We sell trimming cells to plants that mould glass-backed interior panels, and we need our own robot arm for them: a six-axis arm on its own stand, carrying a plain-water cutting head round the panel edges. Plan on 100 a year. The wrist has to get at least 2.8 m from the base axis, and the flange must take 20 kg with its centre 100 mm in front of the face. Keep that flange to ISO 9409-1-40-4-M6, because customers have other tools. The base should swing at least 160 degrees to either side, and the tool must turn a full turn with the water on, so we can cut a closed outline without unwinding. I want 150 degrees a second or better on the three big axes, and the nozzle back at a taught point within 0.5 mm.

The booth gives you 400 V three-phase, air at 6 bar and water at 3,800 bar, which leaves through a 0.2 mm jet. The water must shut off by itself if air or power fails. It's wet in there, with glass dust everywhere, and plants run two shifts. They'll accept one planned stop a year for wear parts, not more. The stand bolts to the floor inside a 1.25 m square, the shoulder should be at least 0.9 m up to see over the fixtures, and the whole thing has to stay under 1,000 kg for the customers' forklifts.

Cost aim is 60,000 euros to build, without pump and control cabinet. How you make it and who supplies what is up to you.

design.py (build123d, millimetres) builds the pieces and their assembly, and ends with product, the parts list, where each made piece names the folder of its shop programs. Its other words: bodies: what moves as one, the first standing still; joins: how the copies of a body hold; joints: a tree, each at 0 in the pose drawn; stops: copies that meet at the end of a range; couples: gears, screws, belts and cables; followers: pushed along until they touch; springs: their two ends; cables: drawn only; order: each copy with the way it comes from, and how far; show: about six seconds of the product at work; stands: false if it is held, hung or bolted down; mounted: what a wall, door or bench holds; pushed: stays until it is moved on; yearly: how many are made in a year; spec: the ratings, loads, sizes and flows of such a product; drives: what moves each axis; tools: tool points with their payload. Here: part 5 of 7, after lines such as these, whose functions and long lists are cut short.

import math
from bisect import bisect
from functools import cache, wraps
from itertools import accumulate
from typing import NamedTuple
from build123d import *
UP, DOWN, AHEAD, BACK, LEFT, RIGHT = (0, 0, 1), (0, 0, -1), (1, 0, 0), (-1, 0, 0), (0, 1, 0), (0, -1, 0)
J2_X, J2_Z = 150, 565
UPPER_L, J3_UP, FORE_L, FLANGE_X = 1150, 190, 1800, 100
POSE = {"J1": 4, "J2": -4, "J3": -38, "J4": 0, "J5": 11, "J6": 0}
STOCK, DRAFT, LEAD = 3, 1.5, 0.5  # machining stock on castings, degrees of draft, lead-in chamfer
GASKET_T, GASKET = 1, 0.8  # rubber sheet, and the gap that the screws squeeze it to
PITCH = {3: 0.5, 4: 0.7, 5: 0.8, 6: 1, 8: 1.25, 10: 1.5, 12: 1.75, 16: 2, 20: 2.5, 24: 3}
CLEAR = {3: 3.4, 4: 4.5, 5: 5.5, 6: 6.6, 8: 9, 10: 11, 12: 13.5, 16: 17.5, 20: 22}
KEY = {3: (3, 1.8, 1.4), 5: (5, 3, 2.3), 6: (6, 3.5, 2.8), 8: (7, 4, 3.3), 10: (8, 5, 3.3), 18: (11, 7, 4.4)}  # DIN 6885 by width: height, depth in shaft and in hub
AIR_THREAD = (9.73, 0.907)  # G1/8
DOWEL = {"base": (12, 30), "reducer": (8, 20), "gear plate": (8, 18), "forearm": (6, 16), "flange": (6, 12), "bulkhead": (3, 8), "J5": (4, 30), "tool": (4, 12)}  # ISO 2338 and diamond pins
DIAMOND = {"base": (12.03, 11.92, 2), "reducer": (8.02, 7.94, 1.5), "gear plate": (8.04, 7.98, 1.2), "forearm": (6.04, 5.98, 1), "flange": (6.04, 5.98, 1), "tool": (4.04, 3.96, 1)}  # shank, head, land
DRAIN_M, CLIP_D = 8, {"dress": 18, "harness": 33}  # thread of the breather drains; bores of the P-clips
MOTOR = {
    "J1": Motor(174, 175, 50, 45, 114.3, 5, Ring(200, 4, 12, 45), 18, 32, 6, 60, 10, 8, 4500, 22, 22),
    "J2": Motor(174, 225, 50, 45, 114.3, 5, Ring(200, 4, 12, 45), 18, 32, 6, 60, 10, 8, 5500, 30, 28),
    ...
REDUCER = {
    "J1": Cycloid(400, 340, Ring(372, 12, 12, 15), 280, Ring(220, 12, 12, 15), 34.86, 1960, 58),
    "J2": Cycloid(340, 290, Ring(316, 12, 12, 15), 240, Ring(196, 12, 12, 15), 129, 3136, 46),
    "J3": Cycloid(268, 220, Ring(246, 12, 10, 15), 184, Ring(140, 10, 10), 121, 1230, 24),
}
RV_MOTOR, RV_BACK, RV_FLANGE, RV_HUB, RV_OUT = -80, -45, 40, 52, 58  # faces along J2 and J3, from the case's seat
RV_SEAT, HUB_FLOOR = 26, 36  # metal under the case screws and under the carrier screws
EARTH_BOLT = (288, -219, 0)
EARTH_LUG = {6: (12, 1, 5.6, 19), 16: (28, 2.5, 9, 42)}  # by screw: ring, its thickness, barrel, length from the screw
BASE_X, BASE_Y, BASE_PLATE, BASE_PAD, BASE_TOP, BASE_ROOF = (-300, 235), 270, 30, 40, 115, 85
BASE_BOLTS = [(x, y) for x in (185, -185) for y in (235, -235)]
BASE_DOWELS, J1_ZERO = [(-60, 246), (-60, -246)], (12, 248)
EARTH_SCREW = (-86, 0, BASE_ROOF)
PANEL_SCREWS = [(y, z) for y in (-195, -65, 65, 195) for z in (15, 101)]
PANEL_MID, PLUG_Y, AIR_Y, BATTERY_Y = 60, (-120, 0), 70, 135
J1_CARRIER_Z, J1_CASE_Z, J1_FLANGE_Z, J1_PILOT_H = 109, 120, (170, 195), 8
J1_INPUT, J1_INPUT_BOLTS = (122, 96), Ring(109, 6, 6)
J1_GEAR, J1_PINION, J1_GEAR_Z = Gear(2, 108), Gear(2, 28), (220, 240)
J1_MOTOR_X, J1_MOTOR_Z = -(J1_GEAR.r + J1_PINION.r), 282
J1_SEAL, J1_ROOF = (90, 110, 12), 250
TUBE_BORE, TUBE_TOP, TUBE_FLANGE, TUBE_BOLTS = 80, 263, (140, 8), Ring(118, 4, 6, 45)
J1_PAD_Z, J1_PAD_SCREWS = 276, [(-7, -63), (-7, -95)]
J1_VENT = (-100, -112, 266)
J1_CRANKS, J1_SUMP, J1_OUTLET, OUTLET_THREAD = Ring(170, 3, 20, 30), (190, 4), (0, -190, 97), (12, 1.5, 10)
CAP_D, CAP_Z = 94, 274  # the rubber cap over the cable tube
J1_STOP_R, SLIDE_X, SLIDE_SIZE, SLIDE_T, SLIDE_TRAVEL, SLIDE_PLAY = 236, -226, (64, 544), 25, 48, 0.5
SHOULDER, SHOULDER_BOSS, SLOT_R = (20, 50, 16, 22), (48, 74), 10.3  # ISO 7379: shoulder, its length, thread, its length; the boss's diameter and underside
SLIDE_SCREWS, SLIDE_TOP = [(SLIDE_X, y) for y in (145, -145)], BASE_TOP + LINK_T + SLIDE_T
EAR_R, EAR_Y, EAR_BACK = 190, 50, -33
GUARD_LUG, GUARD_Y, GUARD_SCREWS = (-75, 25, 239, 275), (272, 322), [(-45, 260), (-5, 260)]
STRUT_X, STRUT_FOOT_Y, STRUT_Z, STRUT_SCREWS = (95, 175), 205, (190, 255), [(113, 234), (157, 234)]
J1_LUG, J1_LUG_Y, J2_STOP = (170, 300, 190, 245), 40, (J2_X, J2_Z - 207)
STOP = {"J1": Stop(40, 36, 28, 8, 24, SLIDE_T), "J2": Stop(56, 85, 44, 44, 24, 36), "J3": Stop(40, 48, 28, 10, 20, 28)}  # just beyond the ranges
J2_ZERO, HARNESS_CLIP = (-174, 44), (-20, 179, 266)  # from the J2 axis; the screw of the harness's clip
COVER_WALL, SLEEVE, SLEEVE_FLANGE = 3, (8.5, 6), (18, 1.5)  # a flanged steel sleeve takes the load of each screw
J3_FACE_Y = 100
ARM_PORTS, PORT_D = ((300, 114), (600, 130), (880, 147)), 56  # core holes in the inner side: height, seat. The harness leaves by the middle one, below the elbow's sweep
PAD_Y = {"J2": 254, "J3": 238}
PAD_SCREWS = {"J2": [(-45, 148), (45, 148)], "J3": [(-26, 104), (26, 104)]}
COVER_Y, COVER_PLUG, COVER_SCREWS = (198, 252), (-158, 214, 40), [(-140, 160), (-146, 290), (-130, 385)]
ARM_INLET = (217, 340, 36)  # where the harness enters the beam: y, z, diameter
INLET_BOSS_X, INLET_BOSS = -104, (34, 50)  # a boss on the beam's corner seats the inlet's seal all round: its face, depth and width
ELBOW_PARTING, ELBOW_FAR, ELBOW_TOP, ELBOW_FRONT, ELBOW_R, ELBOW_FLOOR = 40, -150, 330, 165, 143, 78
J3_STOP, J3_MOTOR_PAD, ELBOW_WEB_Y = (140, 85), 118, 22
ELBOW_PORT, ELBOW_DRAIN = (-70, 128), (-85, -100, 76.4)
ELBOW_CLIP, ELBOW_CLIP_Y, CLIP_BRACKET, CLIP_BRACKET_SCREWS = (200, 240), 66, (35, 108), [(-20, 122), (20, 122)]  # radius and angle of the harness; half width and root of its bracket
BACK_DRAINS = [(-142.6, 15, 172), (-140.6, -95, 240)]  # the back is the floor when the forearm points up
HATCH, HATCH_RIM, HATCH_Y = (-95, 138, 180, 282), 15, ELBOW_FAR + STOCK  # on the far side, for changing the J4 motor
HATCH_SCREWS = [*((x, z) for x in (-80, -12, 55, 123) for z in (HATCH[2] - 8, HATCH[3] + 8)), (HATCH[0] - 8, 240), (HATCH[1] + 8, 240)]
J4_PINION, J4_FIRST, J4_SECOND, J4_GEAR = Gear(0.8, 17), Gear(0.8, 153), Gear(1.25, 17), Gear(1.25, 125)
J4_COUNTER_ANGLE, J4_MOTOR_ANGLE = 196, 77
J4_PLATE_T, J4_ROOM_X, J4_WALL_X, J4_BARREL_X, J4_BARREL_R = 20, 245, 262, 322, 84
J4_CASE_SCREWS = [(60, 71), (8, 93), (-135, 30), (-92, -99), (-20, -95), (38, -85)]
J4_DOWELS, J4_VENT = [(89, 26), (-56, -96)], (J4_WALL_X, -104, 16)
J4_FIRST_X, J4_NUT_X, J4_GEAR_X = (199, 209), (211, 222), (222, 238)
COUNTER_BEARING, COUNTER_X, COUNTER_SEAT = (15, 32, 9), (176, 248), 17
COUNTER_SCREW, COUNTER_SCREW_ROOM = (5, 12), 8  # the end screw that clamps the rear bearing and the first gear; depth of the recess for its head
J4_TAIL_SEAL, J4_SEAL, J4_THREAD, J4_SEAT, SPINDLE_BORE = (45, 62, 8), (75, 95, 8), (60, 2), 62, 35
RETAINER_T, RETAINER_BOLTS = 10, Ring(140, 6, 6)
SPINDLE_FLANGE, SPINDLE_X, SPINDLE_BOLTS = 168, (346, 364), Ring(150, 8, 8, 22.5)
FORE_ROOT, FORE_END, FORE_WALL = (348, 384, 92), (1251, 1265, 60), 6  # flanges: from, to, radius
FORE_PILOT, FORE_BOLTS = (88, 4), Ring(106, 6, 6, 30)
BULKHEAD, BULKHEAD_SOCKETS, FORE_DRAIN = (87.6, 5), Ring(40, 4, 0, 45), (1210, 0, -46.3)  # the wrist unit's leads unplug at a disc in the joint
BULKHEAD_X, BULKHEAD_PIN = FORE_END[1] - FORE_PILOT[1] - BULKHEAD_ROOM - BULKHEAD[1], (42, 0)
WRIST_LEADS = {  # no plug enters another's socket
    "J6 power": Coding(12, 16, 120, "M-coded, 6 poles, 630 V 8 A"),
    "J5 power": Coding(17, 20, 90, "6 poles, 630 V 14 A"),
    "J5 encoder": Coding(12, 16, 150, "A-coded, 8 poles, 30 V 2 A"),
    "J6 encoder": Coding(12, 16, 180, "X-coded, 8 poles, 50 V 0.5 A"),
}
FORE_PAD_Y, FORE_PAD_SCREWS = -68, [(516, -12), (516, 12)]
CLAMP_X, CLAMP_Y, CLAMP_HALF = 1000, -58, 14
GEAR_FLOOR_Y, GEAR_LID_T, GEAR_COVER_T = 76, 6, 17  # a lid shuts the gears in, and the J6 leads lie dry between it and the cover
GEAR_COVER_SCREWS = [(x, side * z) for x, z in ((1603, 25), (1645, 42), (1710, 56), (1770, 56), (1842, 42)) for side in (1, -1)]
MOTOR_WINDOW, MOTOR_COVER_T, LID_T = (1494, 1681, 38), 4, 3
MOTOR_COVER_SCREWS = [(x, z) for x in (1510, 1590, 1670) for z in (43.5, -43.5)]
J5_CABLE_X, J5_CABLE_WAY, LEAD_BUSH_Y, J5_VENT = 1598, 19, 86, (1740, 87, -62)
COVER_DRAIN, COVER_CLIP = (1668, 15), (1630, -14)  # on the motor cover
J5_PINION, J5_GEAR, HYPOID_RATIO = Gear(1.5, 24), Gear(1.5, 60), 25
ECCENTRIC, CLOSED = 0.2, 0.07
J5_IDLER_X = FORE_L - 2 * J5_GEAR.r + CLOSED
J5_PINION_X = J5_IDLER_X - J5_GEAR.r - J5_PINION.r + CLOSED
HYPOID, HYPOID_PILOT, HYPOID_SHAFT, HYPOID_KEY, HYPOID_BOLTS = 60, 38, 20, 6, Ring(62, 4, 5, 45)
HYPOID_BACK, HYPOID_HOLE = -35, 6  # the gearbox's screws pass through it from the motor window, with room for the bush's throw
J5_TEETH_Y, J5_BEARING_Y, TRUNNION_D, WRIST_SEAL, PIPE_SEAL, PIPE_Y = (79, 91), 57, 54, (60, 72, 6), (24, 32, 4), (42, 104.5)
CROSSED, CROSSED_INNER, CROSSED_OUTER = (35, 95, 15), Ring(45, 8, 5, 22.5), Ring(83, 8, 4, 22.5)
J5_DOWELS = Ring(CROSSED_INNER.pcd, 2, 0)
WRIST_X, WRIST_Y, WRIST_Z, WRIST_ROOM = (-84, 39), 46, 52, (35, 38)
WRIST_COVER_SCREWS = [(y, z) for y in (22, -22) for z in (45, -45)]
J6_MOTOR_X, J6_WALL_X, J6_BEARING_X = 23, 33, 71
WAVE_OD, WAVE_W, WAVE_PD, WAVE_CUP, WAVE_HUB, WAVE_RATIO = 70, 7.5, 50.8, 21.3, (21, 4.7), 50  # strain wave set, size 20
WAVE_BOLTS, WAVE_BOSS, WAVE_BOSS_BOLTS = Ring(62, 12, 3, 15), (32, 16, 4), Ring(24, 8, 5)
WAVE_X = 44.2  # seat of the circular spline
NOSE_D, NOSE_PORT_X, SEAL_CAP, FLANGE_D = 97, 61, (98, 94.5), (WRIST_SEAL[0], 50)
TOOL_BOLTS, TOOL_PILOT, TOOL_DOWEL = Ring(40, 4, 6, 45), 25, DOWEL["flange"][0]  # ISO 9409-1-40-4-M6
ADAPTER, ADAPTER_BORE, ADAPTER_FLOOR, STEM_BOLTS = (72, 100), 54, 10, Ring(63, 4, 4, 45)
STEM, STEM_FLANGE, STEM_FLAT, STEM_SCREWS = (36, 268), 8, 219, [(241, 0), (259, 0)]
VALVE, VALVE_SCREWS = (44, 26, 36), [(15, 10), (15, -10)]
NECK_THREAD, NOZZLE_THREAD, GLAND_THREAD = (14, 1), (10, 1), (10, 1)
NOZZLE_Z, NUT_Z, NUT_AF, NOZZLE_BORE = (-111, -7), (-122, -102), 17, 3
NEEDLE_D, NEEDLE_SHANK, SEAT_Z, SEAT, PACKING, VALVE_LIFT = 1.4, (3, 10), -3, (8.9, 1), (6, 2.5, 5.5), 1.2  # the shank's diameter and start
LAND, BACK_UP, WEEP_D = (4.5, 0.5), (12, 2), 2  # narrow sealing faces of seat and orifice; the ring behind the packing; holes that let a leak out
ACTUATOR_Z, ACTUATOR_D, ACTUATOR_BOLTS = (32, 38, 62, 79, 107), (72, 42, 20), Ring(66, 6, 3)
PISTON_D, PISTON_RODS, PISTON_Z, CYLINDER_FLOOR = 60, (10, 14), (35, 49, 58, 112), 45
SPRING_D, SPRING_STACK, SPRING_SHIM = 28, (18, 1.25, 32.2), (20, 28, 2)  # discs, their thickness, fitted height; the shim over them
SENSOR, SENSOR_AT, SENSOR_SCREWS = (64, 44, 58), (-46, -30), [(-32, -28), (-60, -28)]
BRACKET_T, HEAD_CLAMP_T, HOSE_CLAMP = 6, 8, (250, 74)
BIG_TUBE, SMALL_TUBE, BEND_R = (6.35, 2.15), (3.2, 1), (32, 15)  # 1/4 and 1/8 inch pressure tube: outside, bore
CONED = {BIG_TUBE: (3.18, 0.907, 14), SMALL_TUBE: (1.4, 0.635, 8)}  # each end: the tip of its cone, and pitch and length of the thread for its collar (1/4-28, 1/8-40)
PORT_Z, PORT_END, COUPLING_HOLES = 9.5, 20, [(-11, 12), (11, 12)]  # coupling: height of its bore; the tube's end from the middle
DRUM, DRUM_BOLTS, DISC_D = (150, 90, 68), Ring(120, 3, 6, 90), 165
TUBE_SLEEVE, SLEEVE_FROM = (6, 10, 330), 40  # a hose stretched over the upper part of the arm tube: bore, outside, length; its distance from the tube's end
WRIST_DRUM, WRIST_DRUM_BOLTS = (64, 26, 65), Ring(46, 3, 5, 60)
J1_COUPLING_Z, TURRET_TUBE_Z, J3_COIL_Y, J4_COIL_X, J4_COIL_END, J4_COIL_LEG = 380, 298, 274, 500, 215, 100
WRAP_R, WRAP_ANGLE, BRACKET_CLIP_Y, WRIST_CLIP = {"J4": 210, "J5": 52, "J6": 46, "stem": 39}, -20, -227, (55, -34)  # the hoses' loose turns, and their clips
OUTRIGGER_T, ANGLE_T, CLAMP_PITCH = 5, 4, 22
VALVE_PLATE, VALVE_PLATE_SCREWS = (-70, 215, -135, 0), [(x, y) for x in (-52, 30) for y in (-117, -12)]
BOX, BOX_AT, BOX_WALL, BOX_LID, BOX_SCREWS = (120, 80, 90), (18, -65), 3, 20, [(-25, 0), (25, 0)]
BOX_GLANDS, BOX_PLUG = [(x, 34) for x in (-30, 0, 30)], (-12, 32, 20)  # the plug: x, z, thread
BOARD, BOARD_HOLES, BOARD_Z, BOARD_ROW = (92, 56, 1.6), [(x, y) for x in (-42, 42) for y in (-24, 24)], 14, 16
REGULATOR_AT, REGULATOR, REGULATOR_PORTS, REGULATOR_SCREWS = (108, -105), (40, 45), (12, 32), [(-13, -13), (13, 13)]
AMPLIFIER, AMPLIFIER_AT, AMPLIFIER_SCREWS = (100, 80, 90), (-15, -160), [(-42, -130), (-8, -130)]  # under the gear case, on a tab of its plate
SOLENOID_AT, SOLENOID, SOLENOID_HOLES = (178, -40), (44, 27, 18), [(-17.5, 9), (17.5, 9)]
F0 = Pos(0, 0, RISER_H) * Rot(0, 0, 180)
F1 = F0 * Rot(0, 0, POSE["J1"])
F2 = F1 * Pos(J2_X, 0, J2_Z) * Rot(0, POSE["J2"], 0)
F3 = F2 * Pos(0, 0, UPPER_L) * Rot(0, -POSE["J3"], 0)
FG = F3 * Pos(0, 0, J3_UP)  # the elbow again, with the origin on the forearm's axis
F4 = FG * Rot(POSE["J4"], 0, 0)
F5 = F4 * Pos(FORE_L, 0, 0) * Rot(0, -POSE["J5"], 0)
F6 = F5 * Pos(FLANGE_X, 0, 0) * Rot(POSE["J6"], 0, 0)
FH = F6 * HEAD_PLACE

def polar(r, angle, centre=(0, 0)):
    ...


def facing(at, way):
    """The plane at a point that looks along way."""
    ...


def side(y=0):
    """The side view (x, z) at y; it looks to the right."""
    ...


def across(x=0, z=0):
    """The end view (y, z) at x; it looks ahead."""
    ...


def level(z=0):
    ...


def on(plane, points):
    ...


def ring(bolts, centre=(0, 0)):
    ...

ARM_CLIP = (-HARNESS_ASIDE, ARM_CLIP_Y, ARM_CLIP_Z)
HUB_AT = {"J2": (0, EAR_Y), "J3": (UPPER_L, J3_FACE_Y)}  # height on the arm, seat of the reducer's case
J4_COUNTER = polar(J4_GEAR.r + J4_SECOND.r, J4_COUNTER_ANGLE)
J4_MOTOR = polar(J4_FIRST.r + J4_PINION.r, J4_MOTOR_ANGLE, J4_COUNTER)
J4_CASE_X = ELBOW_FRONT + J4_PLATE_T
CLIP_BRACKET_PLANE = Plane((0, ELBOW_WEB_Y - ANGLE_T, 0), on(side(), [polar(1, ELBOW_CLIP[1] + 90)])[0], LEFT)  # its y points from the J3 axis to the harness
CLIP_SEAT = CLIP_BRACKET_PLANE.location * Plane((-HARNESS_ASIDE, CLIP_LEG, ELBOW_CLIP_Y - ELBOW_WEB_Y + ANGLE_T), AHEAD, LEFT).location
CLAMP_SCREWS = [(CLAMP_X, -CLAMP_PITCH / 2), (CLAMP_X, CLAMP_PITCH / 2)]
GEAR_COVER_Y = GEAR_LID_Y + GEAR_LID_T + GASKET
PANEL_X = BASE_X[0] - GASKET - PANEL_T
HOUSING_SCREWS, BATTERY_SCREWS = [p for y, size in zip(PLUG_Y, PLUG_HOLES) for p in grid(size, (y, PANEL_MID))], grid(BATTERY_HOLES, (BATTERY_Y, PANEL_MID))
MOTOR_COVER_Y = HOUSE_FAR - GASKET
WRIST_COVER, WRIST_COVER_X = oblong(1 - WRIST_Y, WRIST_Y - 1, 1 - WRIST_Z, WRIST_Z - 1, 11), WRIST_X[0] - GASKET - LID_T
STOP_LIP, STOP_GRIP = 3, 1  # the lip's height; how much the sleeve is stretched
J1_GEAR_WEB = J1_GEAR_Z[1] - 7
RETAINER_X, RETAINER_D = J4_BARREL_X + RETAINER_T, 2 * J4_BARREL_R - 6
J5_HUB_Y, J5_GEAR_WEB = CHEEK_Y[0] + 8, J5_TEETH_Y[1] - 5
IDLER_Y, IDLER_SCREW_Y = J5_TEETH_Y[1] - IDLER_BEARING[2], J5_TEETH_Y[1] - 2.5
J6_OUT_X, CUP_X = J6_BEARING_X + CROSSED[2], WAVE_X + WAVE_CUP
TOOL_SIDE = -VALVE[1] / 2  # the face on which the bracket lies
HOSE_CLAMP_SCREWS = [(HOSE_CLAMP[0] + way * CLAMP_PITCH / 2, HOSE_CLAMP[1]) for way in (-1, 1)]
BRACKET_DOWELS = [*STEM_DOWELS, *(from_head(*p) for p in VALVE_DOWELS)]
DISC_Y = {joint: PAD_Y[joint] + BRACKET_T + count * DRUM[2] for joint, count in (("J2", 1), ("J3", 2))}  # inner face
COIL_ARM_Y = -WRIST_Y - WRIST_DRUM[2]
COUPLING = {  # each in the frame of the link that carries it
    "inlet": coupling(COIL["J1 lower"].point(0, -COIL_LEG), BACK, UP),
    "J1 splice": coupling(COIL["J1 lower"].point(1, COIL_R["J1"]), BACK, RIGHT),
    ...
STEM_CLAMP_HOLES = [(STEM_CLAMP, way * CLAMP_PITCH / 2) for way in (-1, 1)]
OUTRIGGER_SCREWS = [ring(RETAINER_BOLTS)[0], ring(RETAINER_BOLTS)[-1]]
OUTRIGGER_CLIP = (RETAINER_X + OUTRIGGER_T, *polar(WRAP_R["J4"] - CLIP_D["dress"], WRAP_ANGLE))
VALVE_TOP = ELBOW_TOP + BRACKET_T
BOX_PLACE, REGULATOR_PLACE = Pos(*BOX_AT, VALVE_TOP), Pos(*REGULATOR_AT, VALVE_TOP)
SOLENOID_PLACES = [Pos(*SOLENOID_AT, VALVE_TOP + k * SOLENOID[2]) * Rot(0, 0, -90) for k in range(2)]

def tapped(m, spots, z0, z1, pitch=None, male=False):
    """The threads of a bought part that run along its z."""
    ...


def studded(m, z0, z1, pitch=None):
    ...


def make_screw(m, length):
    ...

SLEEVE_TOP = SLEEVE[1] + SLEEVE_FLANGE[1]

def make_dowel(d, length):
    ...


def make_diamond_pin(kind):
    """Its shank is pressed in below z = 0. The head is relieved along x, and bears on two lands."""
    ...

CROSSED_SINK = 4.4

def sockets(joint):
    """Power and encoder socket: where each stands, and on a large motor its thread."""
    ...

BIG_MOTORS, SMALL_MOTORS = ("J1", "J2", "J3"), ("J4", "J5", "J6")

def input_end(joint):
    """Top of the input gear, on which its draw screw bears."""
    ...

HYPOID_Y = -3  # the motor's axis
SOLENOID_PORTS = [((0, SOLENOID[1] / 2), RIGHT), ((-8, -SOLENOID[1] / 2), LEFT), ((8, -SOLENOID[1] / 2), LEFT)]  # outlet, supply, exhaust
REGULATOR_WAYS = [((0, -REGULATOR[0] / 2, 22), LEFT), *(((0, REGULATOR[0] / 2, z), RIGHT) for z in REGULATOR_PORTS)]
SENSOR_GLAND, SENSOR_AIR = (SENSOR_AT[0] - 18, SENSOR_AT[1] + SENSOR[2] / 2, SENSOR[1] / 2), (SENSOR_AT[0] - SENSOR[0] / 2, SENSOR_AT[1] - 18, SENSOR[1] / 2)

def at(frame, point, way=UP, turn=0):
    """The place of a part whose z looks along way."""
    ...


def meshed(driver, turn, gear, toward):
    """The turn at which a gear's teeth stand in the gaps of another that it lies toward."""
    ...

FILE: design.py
J4_AXIS, J5_AXIS, J6_AXIS, TOOL_AXIS = at(F4, (0, 0, 0), AHEAD), at(F4, (FORE_L, 0, 0), LEFT), at(F5, (0, 0, 0), AHEAD), at(F6, (0, 0, 0), AHEAD)
CASE_AXIS, WRIST_AXIS, FLANGE_AXIS = at(FG, (0, 0, 0), AHEAD), at(F5, (0, 0, 0), LEFT), at(F6, (-FLANGE_X, 0, 0), AHEAD)
COUNTER_TURN, IDLER_TURN = meshed(J4_GEAR, POSE["J4"], J4_SECOND, J4_COUNTER_ANGLE), meshed(J5_GEAR, -POSE["J5"], J5_GEAR, 180)
COUNTER_AXIS, IDLER_AXIS = at(FG, (0, *J4_COUNTER), AHEAD, COUNTER_TURN), at(F4, (J5_IDLER_X, 0, 0), LEFT, IDLER_TURN)
HYPOID_AT = at(F4, (J5_PINION_X, 0, 0), LEFT)
IDLER_PIN_AT = at(F4, (J5_IDLER_X, 0, 0), LEFT)
HYPOID_AXIS = HYPOID_AT * Rot(0, 0, meshed(J5_GEAR, IDLER_TURN, J5_PINION, 180))
CASE_AT = {"J2": at(F1, (J2_X, EAR_Y, J2_Z), LEFT), "J3": at(F3, (0, J3_FACE_Y, 0), LEFT)}

CARRIER_AT = {joint: at(F2, (0, y, z), LEFT) for joint, (z, y) in HUB_AT.items()}
MOTOR_AT = {
    "J1": at(F1, (J1_MOTOR_X, 0, J1_MOTOR_Z), DOWN),
    "J2": CASE_AT["J2"] * Pos(0, 0, RV_MOTOR),
    "J3": CASE_AT["J3"] * Pos(0, 0, RV_MOTOR),
    "J4": at(FG, (ELBOW_FRONT, *J4_MOTOR), AHEAD, 180),
    "J5": at(F4, (J5_PINION_X - HYPOID / 2, HYPOID_Y, 0), AHEAD, 90),
    "J6": at(F5, (J6_MOTOR_X, 0, 0), AHEAD),
}
ROTOR_AT = {**MOTOR_AT, "J1": MOTOR_AT["J1"] * Rot(0, 0, 180 / J1_PINION.teeth),
            "J4": at(FG, (ELBOW_FRONT, *J4_MOTOR), AHEAD, meshed(J4_FIRST, COUNTER_TURN, J4_PINION, J4_MOTOR_ANGLE))}
WAVE_AT = at(F5, (WAVE_X, 0, 0), BACK)
PANEL_AT = {y: at(F0, (PANEL_X, y, PANEL_MID), BACK) for y in (*PLUG_Y, AIR_Y, BATTERY_Y)}
COUPLING_AT = {name: frame * COUPLING[name].location for name, frame in zip(COUPLING, (F0, F0, F1, F1, F1, F2, F2, FG, F4, F4, F5))}
CLAMP_AT, HOSE_CLAMP_AT = at(F4, (CLAMP_X, CLAMP_Y - CLAMP_HALF, 0), RIGHT), at(F6, (HOSE_CLAMP[0], TOOL_SIDE + CLAMP_HALF, HOSE_CLAMP[1]), LEFT, 90)
STOP_AT = {"J2": at(F1, (J2_STOP[0], EAR_Y, J2_STOP[1]), LEFT), "J3": at(F3, (J3_STOP[0], J3_FACE_Y, J3_STOP[1]), LEFT)}
J1_STOP_AT = [at(F1, (J1_STOP_R, 0, J1_FLANGE_Z[1]), DOWN), at(F0, (SLIDE_X, 0, SLIDE_TOP))]
EARTH_AT = {6: at(F0, EARTH_SCREW, DOWN, 180), 16: at(F0, EARTH_BOLT, UP, -90)}
DRUM_AT = [at(F2, (0, DISC_Y[joint] - k * DRUM[2], HUB_AT[joint][0]), RIGHT) for joint, k in (("J2", 0), ("J3", 1), ("J3", 0))]
WRIST_DRUM_AT = at(F5, (0, -WRIST_Y, 0), RIGHT)
BOX_AT_ELBOW, FAR_SIDE = F3 * BOX_PLACE, TOOL_SIDE - BRACKET_T
SENSOR_PLACE = at(FH, (0, FAR_SIDE, 0), RIGHT)
IDLER_SHIM = (20.1, 28, 1)
WASHER = {"J1": (CLEAR[8], 42, 4), "J4": (CLEAR[5], 20, 2), "J5": (CLEAR[5], 28, 2), "J6": (CLEAR[4], 14, 1.5)}  # shaft end washers
J1_SHAFT_END = J1_MOTOR_Z - J1_GEAR_Z[0]
AIR_PORTS = [at(F3 * REGULATOR_PLACE, point, tuple(-v for v in way)) for point, way in REGULATOR_WAYS]  # inlet, two outlets
VALVE_PORTS = [[at(F3 * place, (*point, SOLENOID[2] / 2), tuple(-v for v in way)) for point, way in SOLENOID_PORTS] for place in SOLENOID_PLACES]
AIR_PORTS += [place for ports in VALVE_PORTS for place in ports[:2]]
GLANDS = [at(BOX_AT_ELBOW, (x, -BOX[1] / 2, z), RIGHT) for x, z in BOX_GLANDS]
PURGE_AT = SENSOR_PLACE * facing(SENSOR_AIR, BACK).location
SOCKET_AT = {lead: at(F4, point, AHEAD) for lead, point in zip(WRIST_LEADS, on(across(BULKHEAD_X + BULKHEAD[1]), ring(BULKHEAD_SOCKETS)))}
WRIST_PLUG_AT = {lead: at(place, (0, 0, -BULKHEAD[1] - 2), DOWN) for lead, place in SOCKET_AT.items()}
WRIST_SOCKETS, WRIST_PLUGS = ([f"Wrist {lead} {part}" for lead in WRIST_LEADS] for part in ("socket", "plug"))
DRAIN_AT = [at(F3, ELBOW_DRAIN, DOWN), at(F4, FORE_DRAIN, DOWN), at(F4, *on(side(MOTOR_COVER_Y - MOTOR_COVER_T), [COVER_DRAIN]), RIGHT), *(at(F3, point, BACK) for point in BACK_DRAINS)]
HARNESS_CLIP_AT = {"turret": at(F1, HARNESS_CLIP, UP, 180), "upper arm": at(F2, ARM_CLIP, RIGHT), "elbow": F3 * CLIP_SEAT}
CLIP_AT = {  # the hoses are clipped on both sides of each wrap
    "outrigger": FG * Plane(OUTRIGGER_CLIP, (0, *polar(1, WRAP_ANGLE)), AHEAD).location,
    "bracket": F4 * Plane((J4_COIL_X - PORT_Z, BRACKET_CLIP_Y, 0), RIGHT, AHEAD).location,
    "clamp": F4 * Plane((CLAMP_X, CLAMP_Y - 2 * CLAMP_HALF - 2, CLAMP_SCREWS[0][1]), DOWN, LEFT).location,
    "cover": F4 * Plane((COVER_CLIP[0], MOTOR_COVER_Y - MOTOR_COVER_T, COVER_CLIP[1]), DOWN, RIGHT).location,
    "wrist": F5 * Plane((WRIST_CLIP[0], COIL_ARM_Y, WRIST_CLIP[1]), DOWN, LEFT).location,
}
BUSH_AT = {
    "cap": at(F1, (0, 0, CAP_Z)), "inlet": at(F2, (INLET_BOSS_X, *ARM_INLET[:2]), BACK), "arm": at(F2, (0, ARM_PORTS[1][1], ARM_PORTS[1][0]), RIGHT),
    "elbow": at(F3, (ELBOW_PORT[0], ELBOW_FAR, ELBOW_PORT[1]), RIGHT), "cheek": at(F4, (J5_CABLE_X, LEAD_BUSH_Y, 0), LEFT), "pipe": at(F5, (0, LEAD_BUSH_Y, 0), LEFT),
}


class Screws(NamedTuple):
    """Socket screws of one joint: the body that they move with, and where their heads sit and look."""
    m: float
    length: float
    body: str
    frame: Location
    spots: list
    way: tuple = UP

    def copies(self):
        return [at(self.frame, spot, self.way) * make_screw(self.m, self.length) for spot in self.spots]


class Dowels(NamedTuple):
    """The dowels of one joint: their kind, the body that they move with, and where their middles lie."""
    kind: str
    body: str
    frame: Location
    spots: list
    way: tuple = UP

    def copies(self):
        d, length = DOWEL[self.kind]
        return [at(self.frame, spot, self.way) * Pos(0, 0, -length / 2) * make_dowel(d, length) for spot in self.spots]


class DiamondPins(NamedTuple):
    """Each is pressed into its host. Its head looks along way, and is relieved toward the pilot or dowel that it is paired with."""
    kind: str
    host: str
    body: str
    frame: Location
    spots: list
    way: tuple
    partners: list

    def copies(self):
        return [self.frame * Plane(spot, Vector(partner) - Vector(spot), self.way).location * make_diamond_pin(self.kind) for spot, partner in zip(self.spots, self.partners)]


def clocking_pin(kind, host, body, frame, seat, bolts, way):
    """Between two bolts of a flange that a pilot centres."""
    return DiamondPins(kind, host, body, frame, on(seat, ring(bolts.dowel)), way, [seat.origin])


BASE_PINS, BRACKET_PINS = on(level(), BASE_DOWELS), on(side(TOOL_SIDE), BRACKET_DOWELS)
DOWELS = {
    "Base dowel": Dowels("base", "base", F0, BASE_PINS[::2]),
    "Bulkhead dowel": Dowels("bulkhead", "forearm", F4, on(across(BULKHEAD_X), [BULKHEAD_PIN]), AHEAD),
    "J5 gear dowel": Dowels("J5", "wrist", WRIST_AXIS, on(level(J5_BEARING_Y + CROSSED[2] / 2), ring(J5_DOWELS))),
    "Bracket dowel": Dowels("tool", "tool", F6, BRACKET_PINS[::2], LEFT),
}
DIAMOND_PINS = {
    "Base diamond pin": DiamondPins("base", "Base", "base", F0, BASE_PINS[1::2], DOWN, BASE_PINS[::2]),
    "J1 carrier diamond pin": clocking_pin("reducer", "Base", "base", F0, level(J1_CARRIER_Z), REDUCER["J1"].carrier_bolts, UP),
    "J1 case diamond pin": clocking_pin("reducer", "Turret", "turret", F1, level(J1_FLANGE_Z[1]), REDUCER["J1"].case_bolts, DOWN),
    **{f"{joint} case diamond pin": clocking_pin("reducer", host, body, CASE_AT[joint], level(), REDUCER[joint].case_bolts, UP) for joint, host, body in (("J2", "Turret", "turret"), ("J3", "Elbow housing", "elbow"))},
    **{f"{joint} carrier diamond pin": clocking_pin("reducer", "Upper arm", "upper arm", place, level(RV_OUT), REDUCER[joint].carrier_bolts, DOWN) for joint, place in CARRIER_AT.items()},
    **{f"{name} diamond pin": DiamondPins("gear plate", "J4 gear plate", "elbow", FG, on(across(x), J4_DOWELS[1:]), way, on(across(x), J4_DOWELS[:1]))
       for name, x, way in (("Elbow", ELBOW_FRONT, BACK), ("Gear case", J4_CASE_X, AHEAD))},
    "Forearm diamond pin": clocking_pin("forearm", "Forearm", "forearm", F4, across(SPINDLE_X[1]), SPINDLE_BOLTS, BACK),
    "Wrist unit diamond pin": clocking_pin("forearm", "Forearm", "forearm", F4, across(FORE_END[1]), FORE_BOLTS, AHEAD),
    "Flange diamond pin": clocking_pin("flange", "Tool adapter", "tool", TOOL_AXIS, level(), TOOL_BOLTS, DOWN),
    "Stem diamond pin": clocking_pin("tool", "Tool adapter", "tool", TOOL_AXIS, level(ADAPTER[1]), STEM_BOLTS, UP),
    "Bracket diamond pin": DiamondPins("tool", "Tool bracket", "tool", F6, BRACKET_PINS[1::2], LEFT, BRACKET_PINS[::2]),
}


def coupling_screws(name, body, wall):
    """Through a wall into a coupling; without a wall, through the coupling."""
    return Screws(5, 25, body, COUPLING_AT[name], on(level(-wall or 2 * PORT_Z), COUPLING_HOLES), DOWN if wall else UP)


ARM_SCREWS = {  # class 12.9
    "Base bolt": Screws(20, 65, "base", F0, on(level(BASE_PAD + 3), BASE_BOLTS)),
    "Earth bolt": Screws(16, 25, "base", EARTH_AT[16], [(0, 0, EARTH_LUG[16][1])]),
    "Earth screw": Screws(6, 10, "base", EARTH_AT[6], [(0, 0, EARTH_LUG[6][1])]),
    "Panel screw": Screws(6, 16, "base", F0, on(across(PANEL_X), PANEL_SCREWS), BACK),
    "Connector screw": Screws(4, 8, "base", F0, on(across(PANEL_X - 4), HOUSING_SCREWS), BACK),
    "Battery screw": Screws(4, 12, "base", F0, on(across(PANEL_X - 8), BATTERY_SCREWS), BACK),
    "Cable tube screw": Screws(6, 16, "base", F0, on(level(BASE_ROOF - TUBE_FLANGE[1]), ring(TUBE_BOLTS)), DOWN),
    "J1 carrier screw": Screws(12, 45, "base", F0, on(level(BASE_ROOF), ring(REDUCER["J1"].carrier_bolts)), DOWN),
    "J1 case screw": Screws(12, 45, "turret", F1, on(level(J1_FLANGE_Z[0]), ring(REDUCER["J1"].case_bolts)), DOWN),
    "J1 gear screw": Screws(6, 25, "J1 input", F1, on(level(J1_GEAR_WEB), ring(J1_INPUT_BOLTS))),
    "J1 pinion screw": Screws(8, 25, "J1 rotor", ROTOR_AT["J1"], [(0, 0, J1_SHAFT_END + WASHER["J1"][2])]),
    **{f"{joint} motor screw": Screws(MOTOR[joint].bolts.m, length, body, MOTOR_AT[joint], on(level(-MOTOR[joint].flange), ring(MOTOR[joint].bolts)), DOWN)
       for joint, length, body in (("J1", 35, "turret"), ("J2", 35, "turret"), ("J3", 25, "elbow"), ("J4", 20, "elbow"))},
    **{f"{joint} case screw": Screws(REDUCER[joint].case_bolts.m, length, body, CASE_AT[joint], on(level(RV_SEAT), ring(REDUCER[joint].case_bolts)))
       for joint, length, body in (("J2", 50, "turret"), ("J3", 45, "elbow"))},
    **{f"{joint} carrier screw": Screws(REDUCER[joint].carrier_bolts.m, 55, "upper arm", CARRIER_AT[joint], on(level(RV_OUT + HUB_FLOOR), ring(REDUCER[joint].carrier_bolts))) for joint in CASE_AT},
    **{f"{joint} draw screw": Screws(8, 65, f"{joint} rotor", CASE_AT[joint], [(0, 0, input_end(joint))]) for joint in CASE_AT},
    "Vent screw": Screws(8, 12, "upper arm", F2, [(0, y + RV_OUT + HUB_FLOOR + STOCK, z) for z, y in HUB_AT.values()], LEFT),
    "J4 pinion screw": Screws(MOTOR["J4"].end_screw, 30, "J4 rotor", ROTOR_AT["J4"], [(0, 0, J4_FIRST_X[1] - ELBOW_FRONT + 1)]),
    "Countershaft screw": Screws(*COUNTER_SCREW, "J4 countershaft", COUNTER_AXIS, [(0, 0, COUNTER_X[0] - WASHER["J4"][2])], DOWN),
    "Hatch screw": Screws(4, 12, "elbow", F3, on(side(HATCH_Y - GASKET - LID_T), HATCH_SCREWS), RIGHT),
    "Guard screw": Screws(6, 16, "turret", F1, on(side(GUARD_Y[0] + SLEEVE_TOP), GUARD_SCREWS), LEFT),
    "Cable cover screw": Screws(6, 16, "upper arm", F2, on(side(COVER_Y[0] + SLEEVE_TOP), COVER_SCREWS), LEFT),
    "Gear case screw": Screws(8, 100, "elbow", FG, on(across(J4_WALL_X - 11), J4_CASE_SCREWS), AHEAD),
    "Amplifier screw": Screws(4, 30, "elbow", FG, on(across(ELBOW_FRONT), AMPLIFIER_SCREWS), BACK),
    "Retainer screw": Screws(6, 20, "elbow", FG, on(across(RETAINER_X), ring(RETAINER_BOLTS)[1:-1]), AHEAD),
    "Outrigger screw": Screws(6, 25, "elbow", FG, on(across(RETAINER_X + OUTRIGGER_T), OUTRIGGER_SCREWS), AHEAD),
    "Forearm screw": Screws(8, 35, "forearm", F4, on(across(FORE_ROOT[1]), ring(SPINDLE_BOLTS)), AHEAD),
    "Wrist unit screw": Screws(6, 25, "forearm", F4, on(across(FORE_END[0]), ring(FORE_BOLTS)), BACK),
    "Gearbox screw": Screws(HYPOID_BOLTS.m, 100, "forearm", HYPOID_AT, on(level(HYPOID_BACK), ring(HYPOID_BOLTS)), DOWN),
    "J5 pinion screw": Screws(5, 12, "J5 pinion", HYPOID_AXIS, [(0, 0, J5_TEETH_Y[1] + WASHER["J5"][2])]),
    "Idler screw": Screws(6, 30, "forearm", IDLER_PIN_AT, [(0, ECCENTRIC, IDLER_SCREW_Y)]),
    "J5 bearing screw": Screws(4, 16, "forearm", J5_AXIS, on(level(J5_BEARING_Y + CROSSED[2] - CROSSED_SINK), ring(CROSSED_OUTER))),
    "J5 gear screw": Screws(CROSSED_INNER.m, 40, "wrist", WRIST_AXIS, on(level(J5_GEAR_WEB), ring(CROSSED_INNER))),
    "Gear cover screw": Screws(4, 30, "forearm", F4, on(side(GEAR_COVER_Y + GEAR_COVER_T - 4), GEAR_COVER_SCREWS), LEFT),
    "Motor cover screw": Screws(4, 12, "forearm", F4, on(side(MOTOR_COVER_Y - MOTOR_COVER_T), MOTOR_COVER_SCREWS), RIGHT),
    "J6 motor screw": Screws(4, 12, "wrist", J6_AXIS, on(level(J6_WALL_X - 4.5), ring(MOTOR["J6"].bolts))),
    "Wave generator screw": Screws(4, 10, "J6 rotor", J6_AXIS, [(0, 0, WAVE_X + WASHER["J6"][2])]),
    "Circular spline screw": Screws(3, 16, "wrist", WAVE_AT, on(level(WAVE_W), ring(WAVE_BOLTS))),
    "Flexspline screw": Screws(WAVE_BOSS_BOLTS.m, 12, "tool", FLANGE_AXIS, on(level(CUP_X - WAVE_BOSS[2]), ring(WAVE_BOSS_BOLTS)), DOWN),
    "Flange screw": Screws(CROSSED_INNER.m, 20, "tool", FLANGE_AXIS, on(level(J6_BEARING_X), ring(CROSSED_INNER)), DOWN),
    "Wrist cover screw": Screws(4, 10, "wrist", F5, on(across(WRIST_COVER_X), WRIST_COVER_SCREWS), BACK),
}
DRESS_SCREWS = {  # stainless, for they stand in the spray
    "Nose screw": Screws(4, 65, "wrist", J6_AXIS, on(level(SEAL_CAP[1]), ring(CROSSED_OUTER))),
    "J1 vent screw": Screws(6, 12, "turret", F1, [J1_VENT]),
    "J4 vent screw": Screws(6, 12, "elbow", FG, [J4_VENT], AHEAD),
    "J5 vent screw": Screws(6, 12, "forearm", F4, [J5_VENT], DOWN),
    "J6 vent screw": Screws(6, 12, "wrist", F5, [(NOSE_PORT_X, 0, -NOSE_D / 2)], DOWN),
    "Adapter screw": Screws(6, 16, "tool", TOOL_AXIS, on(level(ADAPTER_FLOOR), ring(TOOL_BOLTS))),
    "Stem screw": Screws(4, 16, "tool", TOOL_AXIS, on(level(ADAPTER[1] + STEM_FLANGE), ring(STEM_BOLTS))),
    "Tool bracket screw": Screws(8, 20, "tool", F6, on(side(FAR_SIDE), STEM_SCREWS), RIGHT),
    "Valve body screw": Screws(5, 40, "tool", FH, on(side(HEAD_CLAMP_T - TOOL_SIDE), VALVE_SCREWS), LEFT),
    "Actuator screw": Screws(ACTUATOR_BOLTS.m, 12, "tool", FH, on(level(ACTUATOR_Z[0]), ring(ACTUATOR_BOLTS)), DOWN),
    "Sensor screw": Screws(4, 12, "tool", FH, on(side(TOOL_SIDE), SENSOR_SCREWS), LEFT),
    "Hose clamp screw": Screws(5, 35, "tool", F6, on(side(TOOL_SIDE + 2 * CLAMP_HALF), HOSE_CLAMP_SCREWS), LEFT),
    "Valve plate screw": Screws(6, 16, "elbow", F3, on(level(VALVE_TOP), VALVE_PLATE_SCREWS)),
    "Box screw": Screws(4, 8, "elbow", BOX_AT_ELBOW, on(level(BOX_WALL), BOX_SCREWS)),
    "Board screw": Screws(3, 8, "elbow", BOX_AT_ELBOW, on(level(BOARD_Z + BOARD[2]), BOARD_HOLES)),
    "Regulator screw": Screws(4, 12, "elbow", F3 * REGULATOR_PLACE, on(level(-BRACKET_T), REGULATOR_SCREWS), DOWN),
    "Air valve screw": Screws(3, 40, "elbow", F3 * SOLENOID_PLACES[1], on(level(SOLENOID[2]), SOLENOID_HOLES)),
    "J1 bracket screw": Screws(6, 12, "turret", F1, on(level(J1_PAD_Z + ANGLE_T), J1_PAD_SCREWS)),
    "Strut screw": Screws(8, 20, "turret", F1, on(side(STRUT_FOOT_Y + BRACKET_T), STRUT_SCREWS), LEFT),
    **{f"{joint} drum plate screw": Screws(8, 16, "upper arm", F2 * Pos(0, 0, z), on(side(PAD_Y[joint] + BRACKET_T), PAD_SCREWS[joint]), LEFT) for joint, (z, _) in HUB_AT.items()},
    **{f"{joint} drum screw": Screws(6, length, "upper arm", F2 * Pos(0, 0, HUB_AT[joint][0]), on(side(DISC_Y[joint] + BRACKET_T), ring(DRUM_BOLTS)), LEFT) for joint, length in (("J2", 80), ("J3", 150))},
    "Wrist drum screw": Screws(5, 80, "wrist", F5, on(side(COIL_ARM_Y - BRACKET_T), ring(WRIST_DRUM_BOLTS)), RIGHT),
    "Forearm bracket screw": Screws(6, 16, "forearm", F4, on(side(FORE_PAD_Y - ANGLE_T), FORE_PAD_SCREWS), RIGHT),
    "Tube clamp screw": Screws(5, 40, "forearm", F4, [(x, CLAMP_Y - 2 * CLAMP_HALF - clip, z) for (x, z), clip in zip(CLAMP_SCREWS, (2, 0))], RIGHT),
    **{f"{name} clip screw": Screws(5, length, body, HARNESS_CLIP_AT[body], [(0, 0, 2)]) for name, length, body in (("Harness", 10, "turret"), ("Arm", 10, "upper arm"), ("Elbow", 8, "elbow"))},
    "Clip bracket screw": Screws(6, 16, "elbow", F3, on(CLIP_BRACKET_PLANE, CLIP_BRACKET_SCREWS), RIGHT),
    **{f"{name.title()} clip screw": Screws(5, 8, body, CLIP_AT[name], [(0, 0, 2)]) for name, body in (("outrigger", "elbow"), ("bracket", "forearm"), ("cover", "forearm"), ("wrist", "wrist"))},
    **{f"{name} clamp screw": Screws(5, 25, "turret", COUPLING_AT[name], on(level(2 * PORT_Z), STEM_CLAMP_HOLES)) for name in ("J1", "J1 foot")},
    "Foot coupling screw": coupling_screws("J1 foot", "turret", ANGLE_T),
    "Inlet coupling screw": coupling_screws("inlet", "base", 0),
    "J1 coupling screw": coupling_screws("J1", "turret", ANGLE_T),
    "Strut coupling screw": coupling_screws("J2 strut", "turret", BRACKET_T),
    "J2 coupling screw": coupling_screws("J2 disc", "upper arm", 0),
    "J3 coupling screw": coupling_screws("J3 disc", "upper arm", BRACKET_T),
    "Outrigger coupling screw": coupling_screws("outrigger", "elbow", OUTRIGGER_T),
    "Forearm coupling screw": coupling_screws("forearm", "forearm", ANGLE_T),
    "J5 coupling screw": coupling_screws("J5 tab", "forearm", MOTOR_COVER_T),
    "Wrist coupling screw": coupling_screws("J5 arm", "wrist", 0),
}
SCREWS = ARM_SCREWS | DRESS_SCREWS
FASTENERS = SCREWS | DOWELS | DIAMOND_PINS


def key_place(axis, key, d):
    return axis * Plane((d / 2 - KEY[key[0]][1], 0, key[2]), UP, AHEAD).location


# ================================================================ The product

def world(frame, point=(0, 0, 0)):
    return [round(v, 3) for v in (frame * Pos(point)).position]


def heading(frame, way):
    return [round(v, 6) for v in Plane(frame).from_local_coords(way) - frame.position]


def each(*names):
    """All copies of these pieces; a name that ends in a number stands for itself."""
    count = lambda name: len(FASTENERS[name].spots) if name in FASTENERS else COPIES.get(name, 1)
    return [copy for name in names for copy in ([name] if name.rpartition("-")[2].isdigit() else [f"{name}-{k + 1}" for k in range(count(name))])]


COPIES = {
    **dict.fromkeys(("Riser cross plate", "Riser foot", "Riser rail", "Shoulder screw", "Lead bush", "Core plug", "Countershaft bearing inner ring",
                     "Countershaft bearing outer ring", "J4 bearing inner ring", "J4 bearing outer ring", "Hose clamp half", "Tube clamp half", "Piston O-ring", "Air valve", "Air valve coil", "Silencer", "Guard sleeve"), 2),
    **dict.fromkeys(("Drum", "Cable gland", "Cover sleeve", "Wrist drum sleeve"), 3), **dict.fromkeys(("Riser gusset", "Anchor", "Base washer", "Cell"), 4), "Drum sleeve": 9,
}
YELLOW, GREY, BRIGHT, SILVER, RUBBER = "#f0cc1e paint", "light grey paint", "bright steel", "aluminium", "black rubber"
MADE = [  # material, finish, pieces
    ("mild steel S235", GREY, ["Riser top", "Riser side", "Riser far side", "Riser cross plate", "Riser gusset", "Riser deck", "Riser foot", "Riser rail"]),  # the base is shimmed flat on it
    ("cast iron", "black paint", ["Base"]),
    ("ductile iron", YELLOW, ["Turret", "Upper arm"]),  # EN-GJS-500-7
    ("aluminium A356", YELLOW, ["Elbow housing", "J4 gear case", "Forearm", "Wrist housing", "Wrist gear cover", "Wrist body"]),  # heat-treated to T6 before milling
    ("aluminium 6061-T6", YELLOW, ["J4 gear plate", "J4 retainer", "Gear lid"]),
    ("PA12", YELLOW, ["Cable guard", "Cable cover"]),
    ("mild steel S235", YELLOW, ["Wrist cover", "Hatch cover"]),
    ("structural steel S355", YELLOW, ["Motor cover"]),
    ("alloy steel 42CrMo4", "blackened steel", ["Stop slide"]),
    ("structural steel S355", "zinc steel", ["Strut", "Forearm bracket"]),
    ("mild steel S235", "black paint", ["Connector panel"]),
    ("mild steel S235", "zinc steel", ["J1 coupling bracket", "J1 yoke", "J2 drum plate", "J3 drum plate"]),
    ("rubber NBR", RUBBER, ["Panel gasket", "Hatch gasket", "Gear lid gasket", "Gear cover gasket", "Motor cover gasket", "Wrist cover gasket"]),

    ("case-hardening steel 16MnCr5", BRIGHT, ["J1 centre gear", "J1 pinion", "J4 pinion", "J4 first gear", "J4 countershaft", "J4 gear", "J5 pinion", "J5 idler", "J5 gear"]),  # they run in grease
    ("alloy steel 42CrMo4", "nickel", ["J4 spindle", "J1 stop pin", "J2 stop pin", "J3 stop pin"]),
    ("steel C45", BRIGHT, ["J4 inner spacer", "J4 outer spacer", "Idler pin", "Eccentric bush"]),
    ("steel C45", "nickel", ["Cable tube", "Tool flange"]),
    ("aluminium 6061-T6", "black anodised", ["Wrist nose", "Seal cap"]),
    ("aluminium 7075-T6", "black anodised", ["Actuator base", "Actuator bell"]),
    ("aluminium 6061-T6", SILVER, ["Tool adapter", "Tool stem", "Tool bracket", "Head clamp", "Valve plate", "Outrigger", "Coil arm", "Wrist bulkhead"]),
    ("aluminium 6061-T6", "grey anodised", ["J2 disc", "J3 disc"]),
    ("HDPE", "grey plastic", ["Drum", "Wrist drum"]),
    ("stainless steel 304", "stainless steel", ["Drum sleeve", "Wrist drum sleeve"]),
    ("stainless steel 420", "stainless steel", ["Valve seat", "Wear sleeve", "Cable pipe"]),
    ("stainless steel 17-4PH", "stainless steel", ["Valve body"]),  # aged to H1025
    ("stainless steel 316", "stainless steel", ["Nozzle nut", "Piston"]),
    # The tubes are cut from pressure tube for 4100 bar: 316 that its mill has cold-drawn to a yield of 690 MPa and proof-tested, a grade that the shop does not list
    ("stainless steel 316", "stainless steel", ["Nozzle tube", "J1 lower coil", "J1 coil", "J1 stem", "Turret tube", "J2 coil", "Arm tube", "J3 coil", "J4 coil", "Forearm tube", "J5 coil", "J6 coil"]),
    ("FR4", "green plastic", ["Interface board"]),
    ("stainless steel 304", "stainless steel", ["Stop link", "Stem guard", "J4 shim"]),
    ("mild steel S235", "black paint", ["Clip bracket"]),
]
MADE_THREADS = {
    "Valve body": tapped(NECK_THREAD[0], [(0, 0)], VALVE[2] / 2, PACKING[2] + 3, NECK_THREAD[1]) + tapped(NOZZLE_THREAD[0], [(0, 0)], -VALVE[2] / 2, SEAT_Z - 3, NOZZLE_THREAD[1]),
    "Actuator base": studded(NECK_THREAD[0], PACKING[2] + BACK_UP[1] + 1.5, VALVE[2] / 2 - 1.6, NECK_THREAD[1]),
    **{f"{joint} stop pin": studded(stop.m, -stop.thread, -1.6 * PITCH[stop.m]) for joint, stop in STOP.items()},
    "Nozzle tube": studded(NOZZLE_THREAD[0], NOZZLE_Z[1], NOZZLE_Z[1] - 14, NOZZLE_THREAD[1]) + studded(NOZZLE_THREAD[0], NOZZLE_Z[0], NOZZLE_Z[0] + 12, NOZZLE_THREAD[1]),
    "Nozzle nut": tapped(NOZZLE_THREAD[0], [(0, 0)], NUT_Z[1], NOZZLE_Z[0] - 1, NOZZLE_THREAD[1]),
}


def bought(name, material, finish, grams, threads=()):
    return {"bought": name, "material": material, "finish": finish, "grams": round(grams, 1), **({"threads": list(threads)} if threads else {})}


def radial(m, pitch, point, way, start, end, male=False):
    """A thread along way, between two distances from a point."""
    return {"male": male, "d": m, "pitch": pitch, "from": list(Vector(point) + Vector(way) * start), "to": list(Vector(point) + Vector(way) * end)}


GEARED_MOTOR = f"AC servo motor 400 V {MOTOR['J5'].watts} W with hypoid gearbox {HYPOID_RATIO} to 1, 24 V brake and absolute encoder"
STRAIN_WAVE = f"strain wave reducer, cup component set 20, {WAVE_RATIO} to 1, 25 N m"
BATTERY_CASE, NEEDLE_SEAL = "panel battery case for four C cells, 6 V, with lid, leads and 0.5 A fuse", f"high-pressure needle seal {NEEDLE_D} x 6 with back-up ring, 4000 bar"
AIR_VALVE, CONNECTOR = "pneumatic solenoid valve 3/2, G1/8, 24 V DC 3 W, closed at rest", "heavy duty connector size 10B, 42 poles of 10 A, keyed, with flange gasket and hood"
POWER_CONNECTOR = "heavy duty connector size 24B, 500 V, six modules (2 x 2 poles 70 A, 2 x 3 poles 40 A, 2 x 6 poles 16 A), keyed, with flange gasket and hood"


def motor_pieces(joint):
    motor, big = MOTOR[joint], joint in BIG_MOTORS
    name = GEARED_MOTOR if joint == "J5" else f"AC servo motor 400 V {motor.watts} W {motor.torque} N m, {4000 if big else 5000} rpm at most, with 24 V brake and absolute encoder"
    power, signal = ([radial(m, 1, point, LEFT, 10, 20, male=True)] if big else [] for point, m in sockets(joint))
    face_holes = tapped(motor.bolts.m, ring(motor.bolts), 0, -9) if motor.pilot and not motor.flange else []
    shaft_hole = tapped(motor.end_screw, [(0, 0)], motor.reach, motor.reach - 2.75 * motor.end_screw) if motor.key else []
    return {f"{joint} stator": bought(name, "steel", "black paint", 620 * motor.kg, power + face_holes), f"{joint} rotor": bought(name, "steel", BRIGHT, 220 * motor.kg, shaft_hole),
            f"{joint} brake": bought(name, "steel", "black paint", 120 * motor.kg), f"{joint} encoder": bought(name, "PBT", "red plastic", 40 * motor.kg, signal)}


def reducer_pieces(joint):
    rv = REDUCER[joint]
    name = f"{'hollow ' * (joint == 'J1')}two-stage cycloidal reducer {rv.ratio} to 1, {rv.rated} N m, with main bearings and seals"
    span, small = (J1_CARRIER_Z, J1_CARRIER_Z + 26) if joint == "J1" else (RV_OUT, RV_OUT - 24), {"J1": 3200, "J2": 560, "J3": 400}[joint]
    gear_holes = tapped(6, ring(J1_INPUT_BOLTS), J1_GEAR_Z[0], J1_GEAR_Z[0] - 15) if joint == "J1" else []
    return {f"{joint} reducer case": bought(name, "steel", "black paint", 400 * rv.kg), f"{joint} reducer input": bought(name, "steel", BRIGHT, small, gear_holes),
            f"{joint} reducer carrier": bought(name, "steel", "blackened steel", 600 * rv.kg - small, tapped(rv.carrier_bolts.m, ring(rv.carrier_bolts), *span))}


def seal(size, grams):
    return bought("rotary shaft seal {} x {} x {}, type A, nbr".format(*size), "rubber", RUBBER, grams)


def diamond_pin(kind):
    (d, length), (shank, head, land) = DOWEL[kind], DIAMOND[kind]
    return bought(f"hardened diamond locating pin {d} x {length}, shank {shank}, head {head} with lands of {land}", "stainless steel 420", "ground steel", 0.0045 * d ** 2 * length)


def end_washer(which):
    inside, outside, t = WASHER[which]
    return bought(f"shaft end washer {inside} x {outside} x {t}", "steel", "blackened steel", 0.006 * outside ** 2 * t)


COUPLING_THREADS = tapped(5, COUPLING_HOLES, 0, 2 * PORT_Z)


def collars(*ways):
    """The threads of the collars in a coupling's ports."""
    _, pitch, length = CONED[BIG_TUBE]
    return [{"male": False, "d": BIG_TUBE[0], "pitch": pitch, **{end: list(Vector(0, 0, PORT_Z) + Vector(way) * (PORT_END + along)) for end, along in (("from", length), ("to", 3))}} for way in ways]


BOUGHT = {
    **{name: {"bought": f"ISO4762 M{screws.m}x{screws.length}"} for name, screws in ARM_SCREWS.items()},
    **{name: {"bought": f"ISO4762 M{screws.m}x{screws.length} A2", "finish": "stainless steel"} for name, screws in DRESS_SCREWS.items()},
    **{name: {"bought": "ISO2338 {}x{}".format(*DOWEL[dowels.kind])} for name, dowels in DOWELS.items()},
    **{name: diamond_pin(pins.kind) for name, pins in DIAMOND_PINS.items()},
    **{name: entry for joint in MOTOR for name, entry in motor_pieces(joint).items()},
    **{name: entry for joint in REDUCER for name, entry in reducer_pieces(joint).items()},
    **{f"{joint} buffer": bought(f"rubber bumper tube {stop.d} x {stop.shank - STOP_GRIP} x {stop.length - stop.collar - STOP_LIP}", "rubber", RUBBER, 0.02 * stop.d * (stop.length - stop.collar - STOP_LIP))
       for joint, stop in STOP.items()},
    "Shoulder screw": bought("shoulder screw ISO 7379 {} x {}, M{}, 12.9, zinc flake".format(*SHOULDER), "alloy steel", "zinc steel", 225, studded(SHOULDER[2], -SHOULDER[3], 0)),
    **{f"Countershaft bearing {part} ring": {"bought": "BEARING 6002"} for part in ("inner", "outer")},
    **{f"Idler bearing {part} ring": bought("deep groove ball bearing 6204 C3, 20 x 47 x 14", "bearing steel", "ground steel", grams) for part, grams in (("inner", 32), ("outer", 74))},
    **{f"J4 bearing {part} ring": bought("angular contact ball bearing 7013, 65 x 100 x 18, one of a matched back-to-back pair (DB) with light preload", "bearing steel", "ground steel", grams) for part, grams in (("inner", 150), ("outer", 270))},
    **{f"Wrist bearing {part} ring": bought("sealed crossed roller bearing 35 x 95 x 15 with through holes, static 22.3 kN", "bearing steel", "ground steel", grams) for part, grams in (("inner", 249), ("outer", 371))},
    "Anchor": bought("floor anchor M20 with nut and washer", "steel", "zinc steel", 180),
    "Riser earth lug": bought("crimp cable lug M16, 16 mm2", "copper", "tin", 16),
    "Base earth lug": bought("crimp cable lug M6, 6 mm2", "copper", "tin", 2),
    "Base washer": {"bought": "ISO7089 M20"},
    "Gear case dowel": {"bought": "ISO2338 8x40"},
    "J1 outlet plug": bought("taper screw plug DIN 906 M{}x{}".format(*OUTLET_THREAD), "steel", "blackened steel", 7, studded(OUTLET_THREAD[0], 0, -OUTLET_THREAD[2], OUTLET_THREAD[1])),
    "Cable gland": {"bought": "GLAND M16"},
    "Piston O-ring": {"bought": f"ORING {PISTON_D - 5}x3"},
    "Rod O-ring": {"bought": f"ORING {PISTON_RODS[0] - 2.5}x1.5"},
    "Power connector housing": bought(POWER_CONNECTOR, "aluminium", "grey paint", 380),
    "Power connector hood": bought(POWER_CONNECTOR, "aluminium", "grey paint", 450),
    "Connector housing": bought(CONNECTOR, "aluminium", "grey paint", 210),
    "Connector hood": bought(CONNECTOR, "aluminium", "grey paint", 260),
    "Air inlet union": bought("push-in bulkhead union M16x1, 8 mm tube, 10 bar", "brass", "nickel", 35, studded(16, 0, -19, 1)),
    "Air inlet nut": bought("hex lock nut M16x1, 19 across flats, 2.5 high", "brass", "nickel", 2.6, tapped(16, [(0, 0)], 0, 2.5, 1)),
    "Battery case": bought(BATTERY_CASE, "ABS", "black plastic", 120),
    "Battery lid": bought(BATTERY_CASE, "ABS", "black plastic", 30),
    "Cell": bought("alkaline cell LR14, 1.5 V", "steel", "nickel", 66),
    "Power plug": bought("keyed motor plug M40, 6 poles, 630 V 70 A", "zinc", "nickel", 420, tapped(40, [(0, 0)], 0, 10, 1)),
    "J3 power plug": bought("keyed motor plug M23, 6 poles, 630 V 30 A", "zinc", "nickel", 120, tapped(23, [(0, 0)], 0, 10, 1)),
    "Flat power plug": bought("keyed flat motor plug, 6 poles, 500 V 5 A, IP67", "PBT", "black plastic", 3),
    "Flat encoder plug": bought("keyed flat signal plug, 8 poles, IP67", "PBT", "black plastic", 3),
    **{name: bought(f"keyed panel socket M{m} with M{body}x1.5 body, {rating}, IP67", "brass", "nickel", 0.11 * body ** 2,
                    studded(body, 0, -BULKHEAD[1] - 1, 1.5) + studded(m, -BULKHEAD[1] - 2, -BULKHEAD[1] - 12, 1)) for name, (m, body, _, rating) in zip(WRIST_SOCKETS, WRIST_LEADS.values())},
    **{name: bought(f"keyed cable plug M{m}, {rating}, IP67", "zinc", "nickel", 0.18 * m ** 2, tapped(m, [(0, 0)], 0, 10, 1)) for name, (m, *_, rating) in zip(WRIST_PLUGS, WRIST_LEADS.values())},
    "Encoder plug": bought("keyed signal plug M17, 8 poles", "zinc", "nickel", 55, tapped(17, [(0, 0)], 0, 10, 1)),
    "J1 pinion washer": end_washer("J1"), "Countershaft washer": end_washer("J4"), "J5 pinion washer": end_washer("J5"), "Wave generator washer": end_washer("J6"),
    "Idler washer": bought("shim ring DIN 988, 20 x 28 x 1", "steel", BRIGHT, 2.4),
    "J1 seal": seal(J1_SEAL, 75), "J4 seal": seal(J4_SEAL, 45), "J4 tail seal": seal(J4_TAIL_SEAL, 25), "J5 seal": seal(WRIST_SEAL, 17), "J6 seal": seal(WRIST_SEAL, 17),
    "Pipe seal": seal(PIPE_SEAL, 3),
    "Cover plug": bought(f"rubber blanking plug {COVER_PLUG[2] - 6}", "rubber", RUBBER, 12),
    "Core plug": bought(f"rubber blanking plug {PORT_D}", "rubber", RUBBER, 33),
    "Cable cap": bought(f"split rubber multi-cable seal {CAP_D}, 15 ways, IP66", "rubber", RUBBER, 75),
    "Inlet bush": bought(f"split rubber multi-cable seal {ARM_INLET[2]}, 10 ways, IP66", "rubber", RUBBER, 11),
    "Grommet": bought(f"split rubber multi-cable seal {PORT_D}, 10 ways, IP66", "rubber", RUBBER, 28),
    "Elbow grommet": bought(f"split rubber multi-cable seal {PORT_D}, 6 ways, IP66", "rubber", RUBBER, 30),
    "Lead bush": bought(f"split rubber multi-cable seal {J5_CABLE_WAY}, 2 ways, IP66", "rubber", RUBBER, 2),
    "Drain": bought("breather drain plug M8 with sintered disc, IP66", "stainless steel 316", "stainless steel", 4, studded(DRAIN_M, -7, 1)),
    **{f"{name.title()} clip": bought(f"rubber-lined P-clip {d} for M5", "stainless steel 304", RUBBER, 0.6 * d) for name, d in CLIP_D.items()},
    "Grease nipple": bought("cone-head lubricating nipple M6", "zinc steel", "zinc steel", 3.1, studded(6, -5.5, 0)),
    "First gear key": bought("parallel key DIN6885 A 5 x 5 x 18, steel C45", "steel C45", BRIGHT, 3.3),
    "Spindle key": bought("parallel key DIN6885 AB 18 x 11 x 27, steel C45", "steel C45", BRIGHT, 39),
    "Spindle lock nut": bought("bearing lock nut KM 12, M60x2, self-locking", "steel", "blackened steel", 170, tapped(J4_THREAD[0], [(0, 0)], 0, 11, J4_THREAD[1])),
    "J5 gearbox case": bought(GEARED_MOTOR, "aluminium", "black paint", 650),
    "J5 gearbox shaft": bought(GEARED_MOTOR, "steel", BRIGHT, 330, tapped(5, [(0, 0)], J5_TEETH_Y[1] - 1, J5_TEETH_Y[1] - 15)),
    "J6 circular spline": bought(STRAIN_WAVE, "cast iron", "grey steel", 130),
    "J6 flexspline": bought(STRAIN_WAVE, "alloy steel", BRIGHT, 56),
    "J6 wave generator": bought(STRAIN_WAVE, "bearing steel", BRIGHT, 84),
    "Tube sleeve": bought("protective rubber hose {} x {}, {} long".format(*TUBE_SLEEVE), "rubber", RUBBER, 20),
    "Hose clamp half": bought("split hose clamp 8 mm", "aluminium", SILVER, 22),
    "Tube clamp half": bought("split tube clamp 1/4 inch", "PP", "black plastic", 8),
    "Stem clamp half": bought("split tube clamp 1/4 inch, heavy series", "stainless steel 304", "stainless steel", 43),
    "Needle packing": bought(NEEDLE_SEAL, "HDPE", "white plastic", 0.1),  # 3.5 long as sold, and drawn squeezed to 3
    "Back-up ring": bought(NEEDLE_SEAL, "bronze", "bronze", 1.9),
    "Inlet gland": bought("anti-vibration gland nut M10x1 with collar and collet for 1/8 inch tube, 4000 bar", "stainless steel 316", "stainless steel", 18, studded(GLAND_THREAD[0], -7.5, 1, GLAND_THREAD[1])),
    "Orifice": bought("diamond waterjet orifice 0.2 in its mount", "stainless steel 316", "stainless steel", 2),
    "Needle": bought(f"hardened valve needle 3 x 46, tip {NEEDLE_D}", "stainless steel 420", "ground steel", 2),
    "Disc spring stack": bought("stack of 18 disc springs DIN 2093 28 x 14.2 x 1.25, free length 37.8", "spring steel", "blackened steel", 81),
    "Spring shim": bought("shim ring DIN 988, {} x {} x {}, chosen to suit".format(*SPRING_SHIM), "steel", BRIGHT, 4.7),
    "Laser sensor": bought("laser distance sensor 24 V 2 W in an air-purged case", "aluminium", SILVER, 320, [*tapped(4, SENSOR_SCREWS, 0, 10), radial(*AIR_THREAD, SENSOR_AIR, AHEAD, 0, 8)]),
    "Purge elbow": bought("push-in pneumatic elbow G1/8, 8 mm tube, 10 bar", "brass", "brass", 18, studded(AIR_THREAD[0], 0, -6, AIR_THREAD[1])),
    "Sensor amplifier": bought("laser sensor amplifier 24 V 3 W in a sealed case with two cable glands, IP66", "PC", "white plastic", 480,
                               [radial(4, PITCH[4], point, AHEAD, 0, 12) for point in on(across(J4_CASE_X), AMPLIFIER_SCREWS)]),
    **dict.fromkeys(("Guard sleeve", "Cover sleeve"), bought("flanged compression sleeve for M6, {} x {}".format(*SLEEVE), "stainless steel 304", "stainless steel", 3.7)),
    "Junction box": bought("junction box 120 x 80 x 90 with lid, IP66", "PC", "white plastic", 170,
                           tapped(3, BOARD_HOLES, BOARD_Z, BOARD_Z - 9) + [radial(16, 1.5, (x, -BOX[1] / 2, z), LEFT, 0, BOX_WALL) for x, z in BOX_GLANDS]
                           + [radial(BOX_PLUG[2], 1.5, (BOX_PLUG[0], BOX[1] / 2, BOX_PLUG[1]), RIGHT, 0, BOX_WALL)]),
    "Box plug": bought("blanking screw plug M20x1.5 with seal", "PA6", "grey plastic", 4, studded(BOX_PLUG[2], 0, -6, 1.5)),
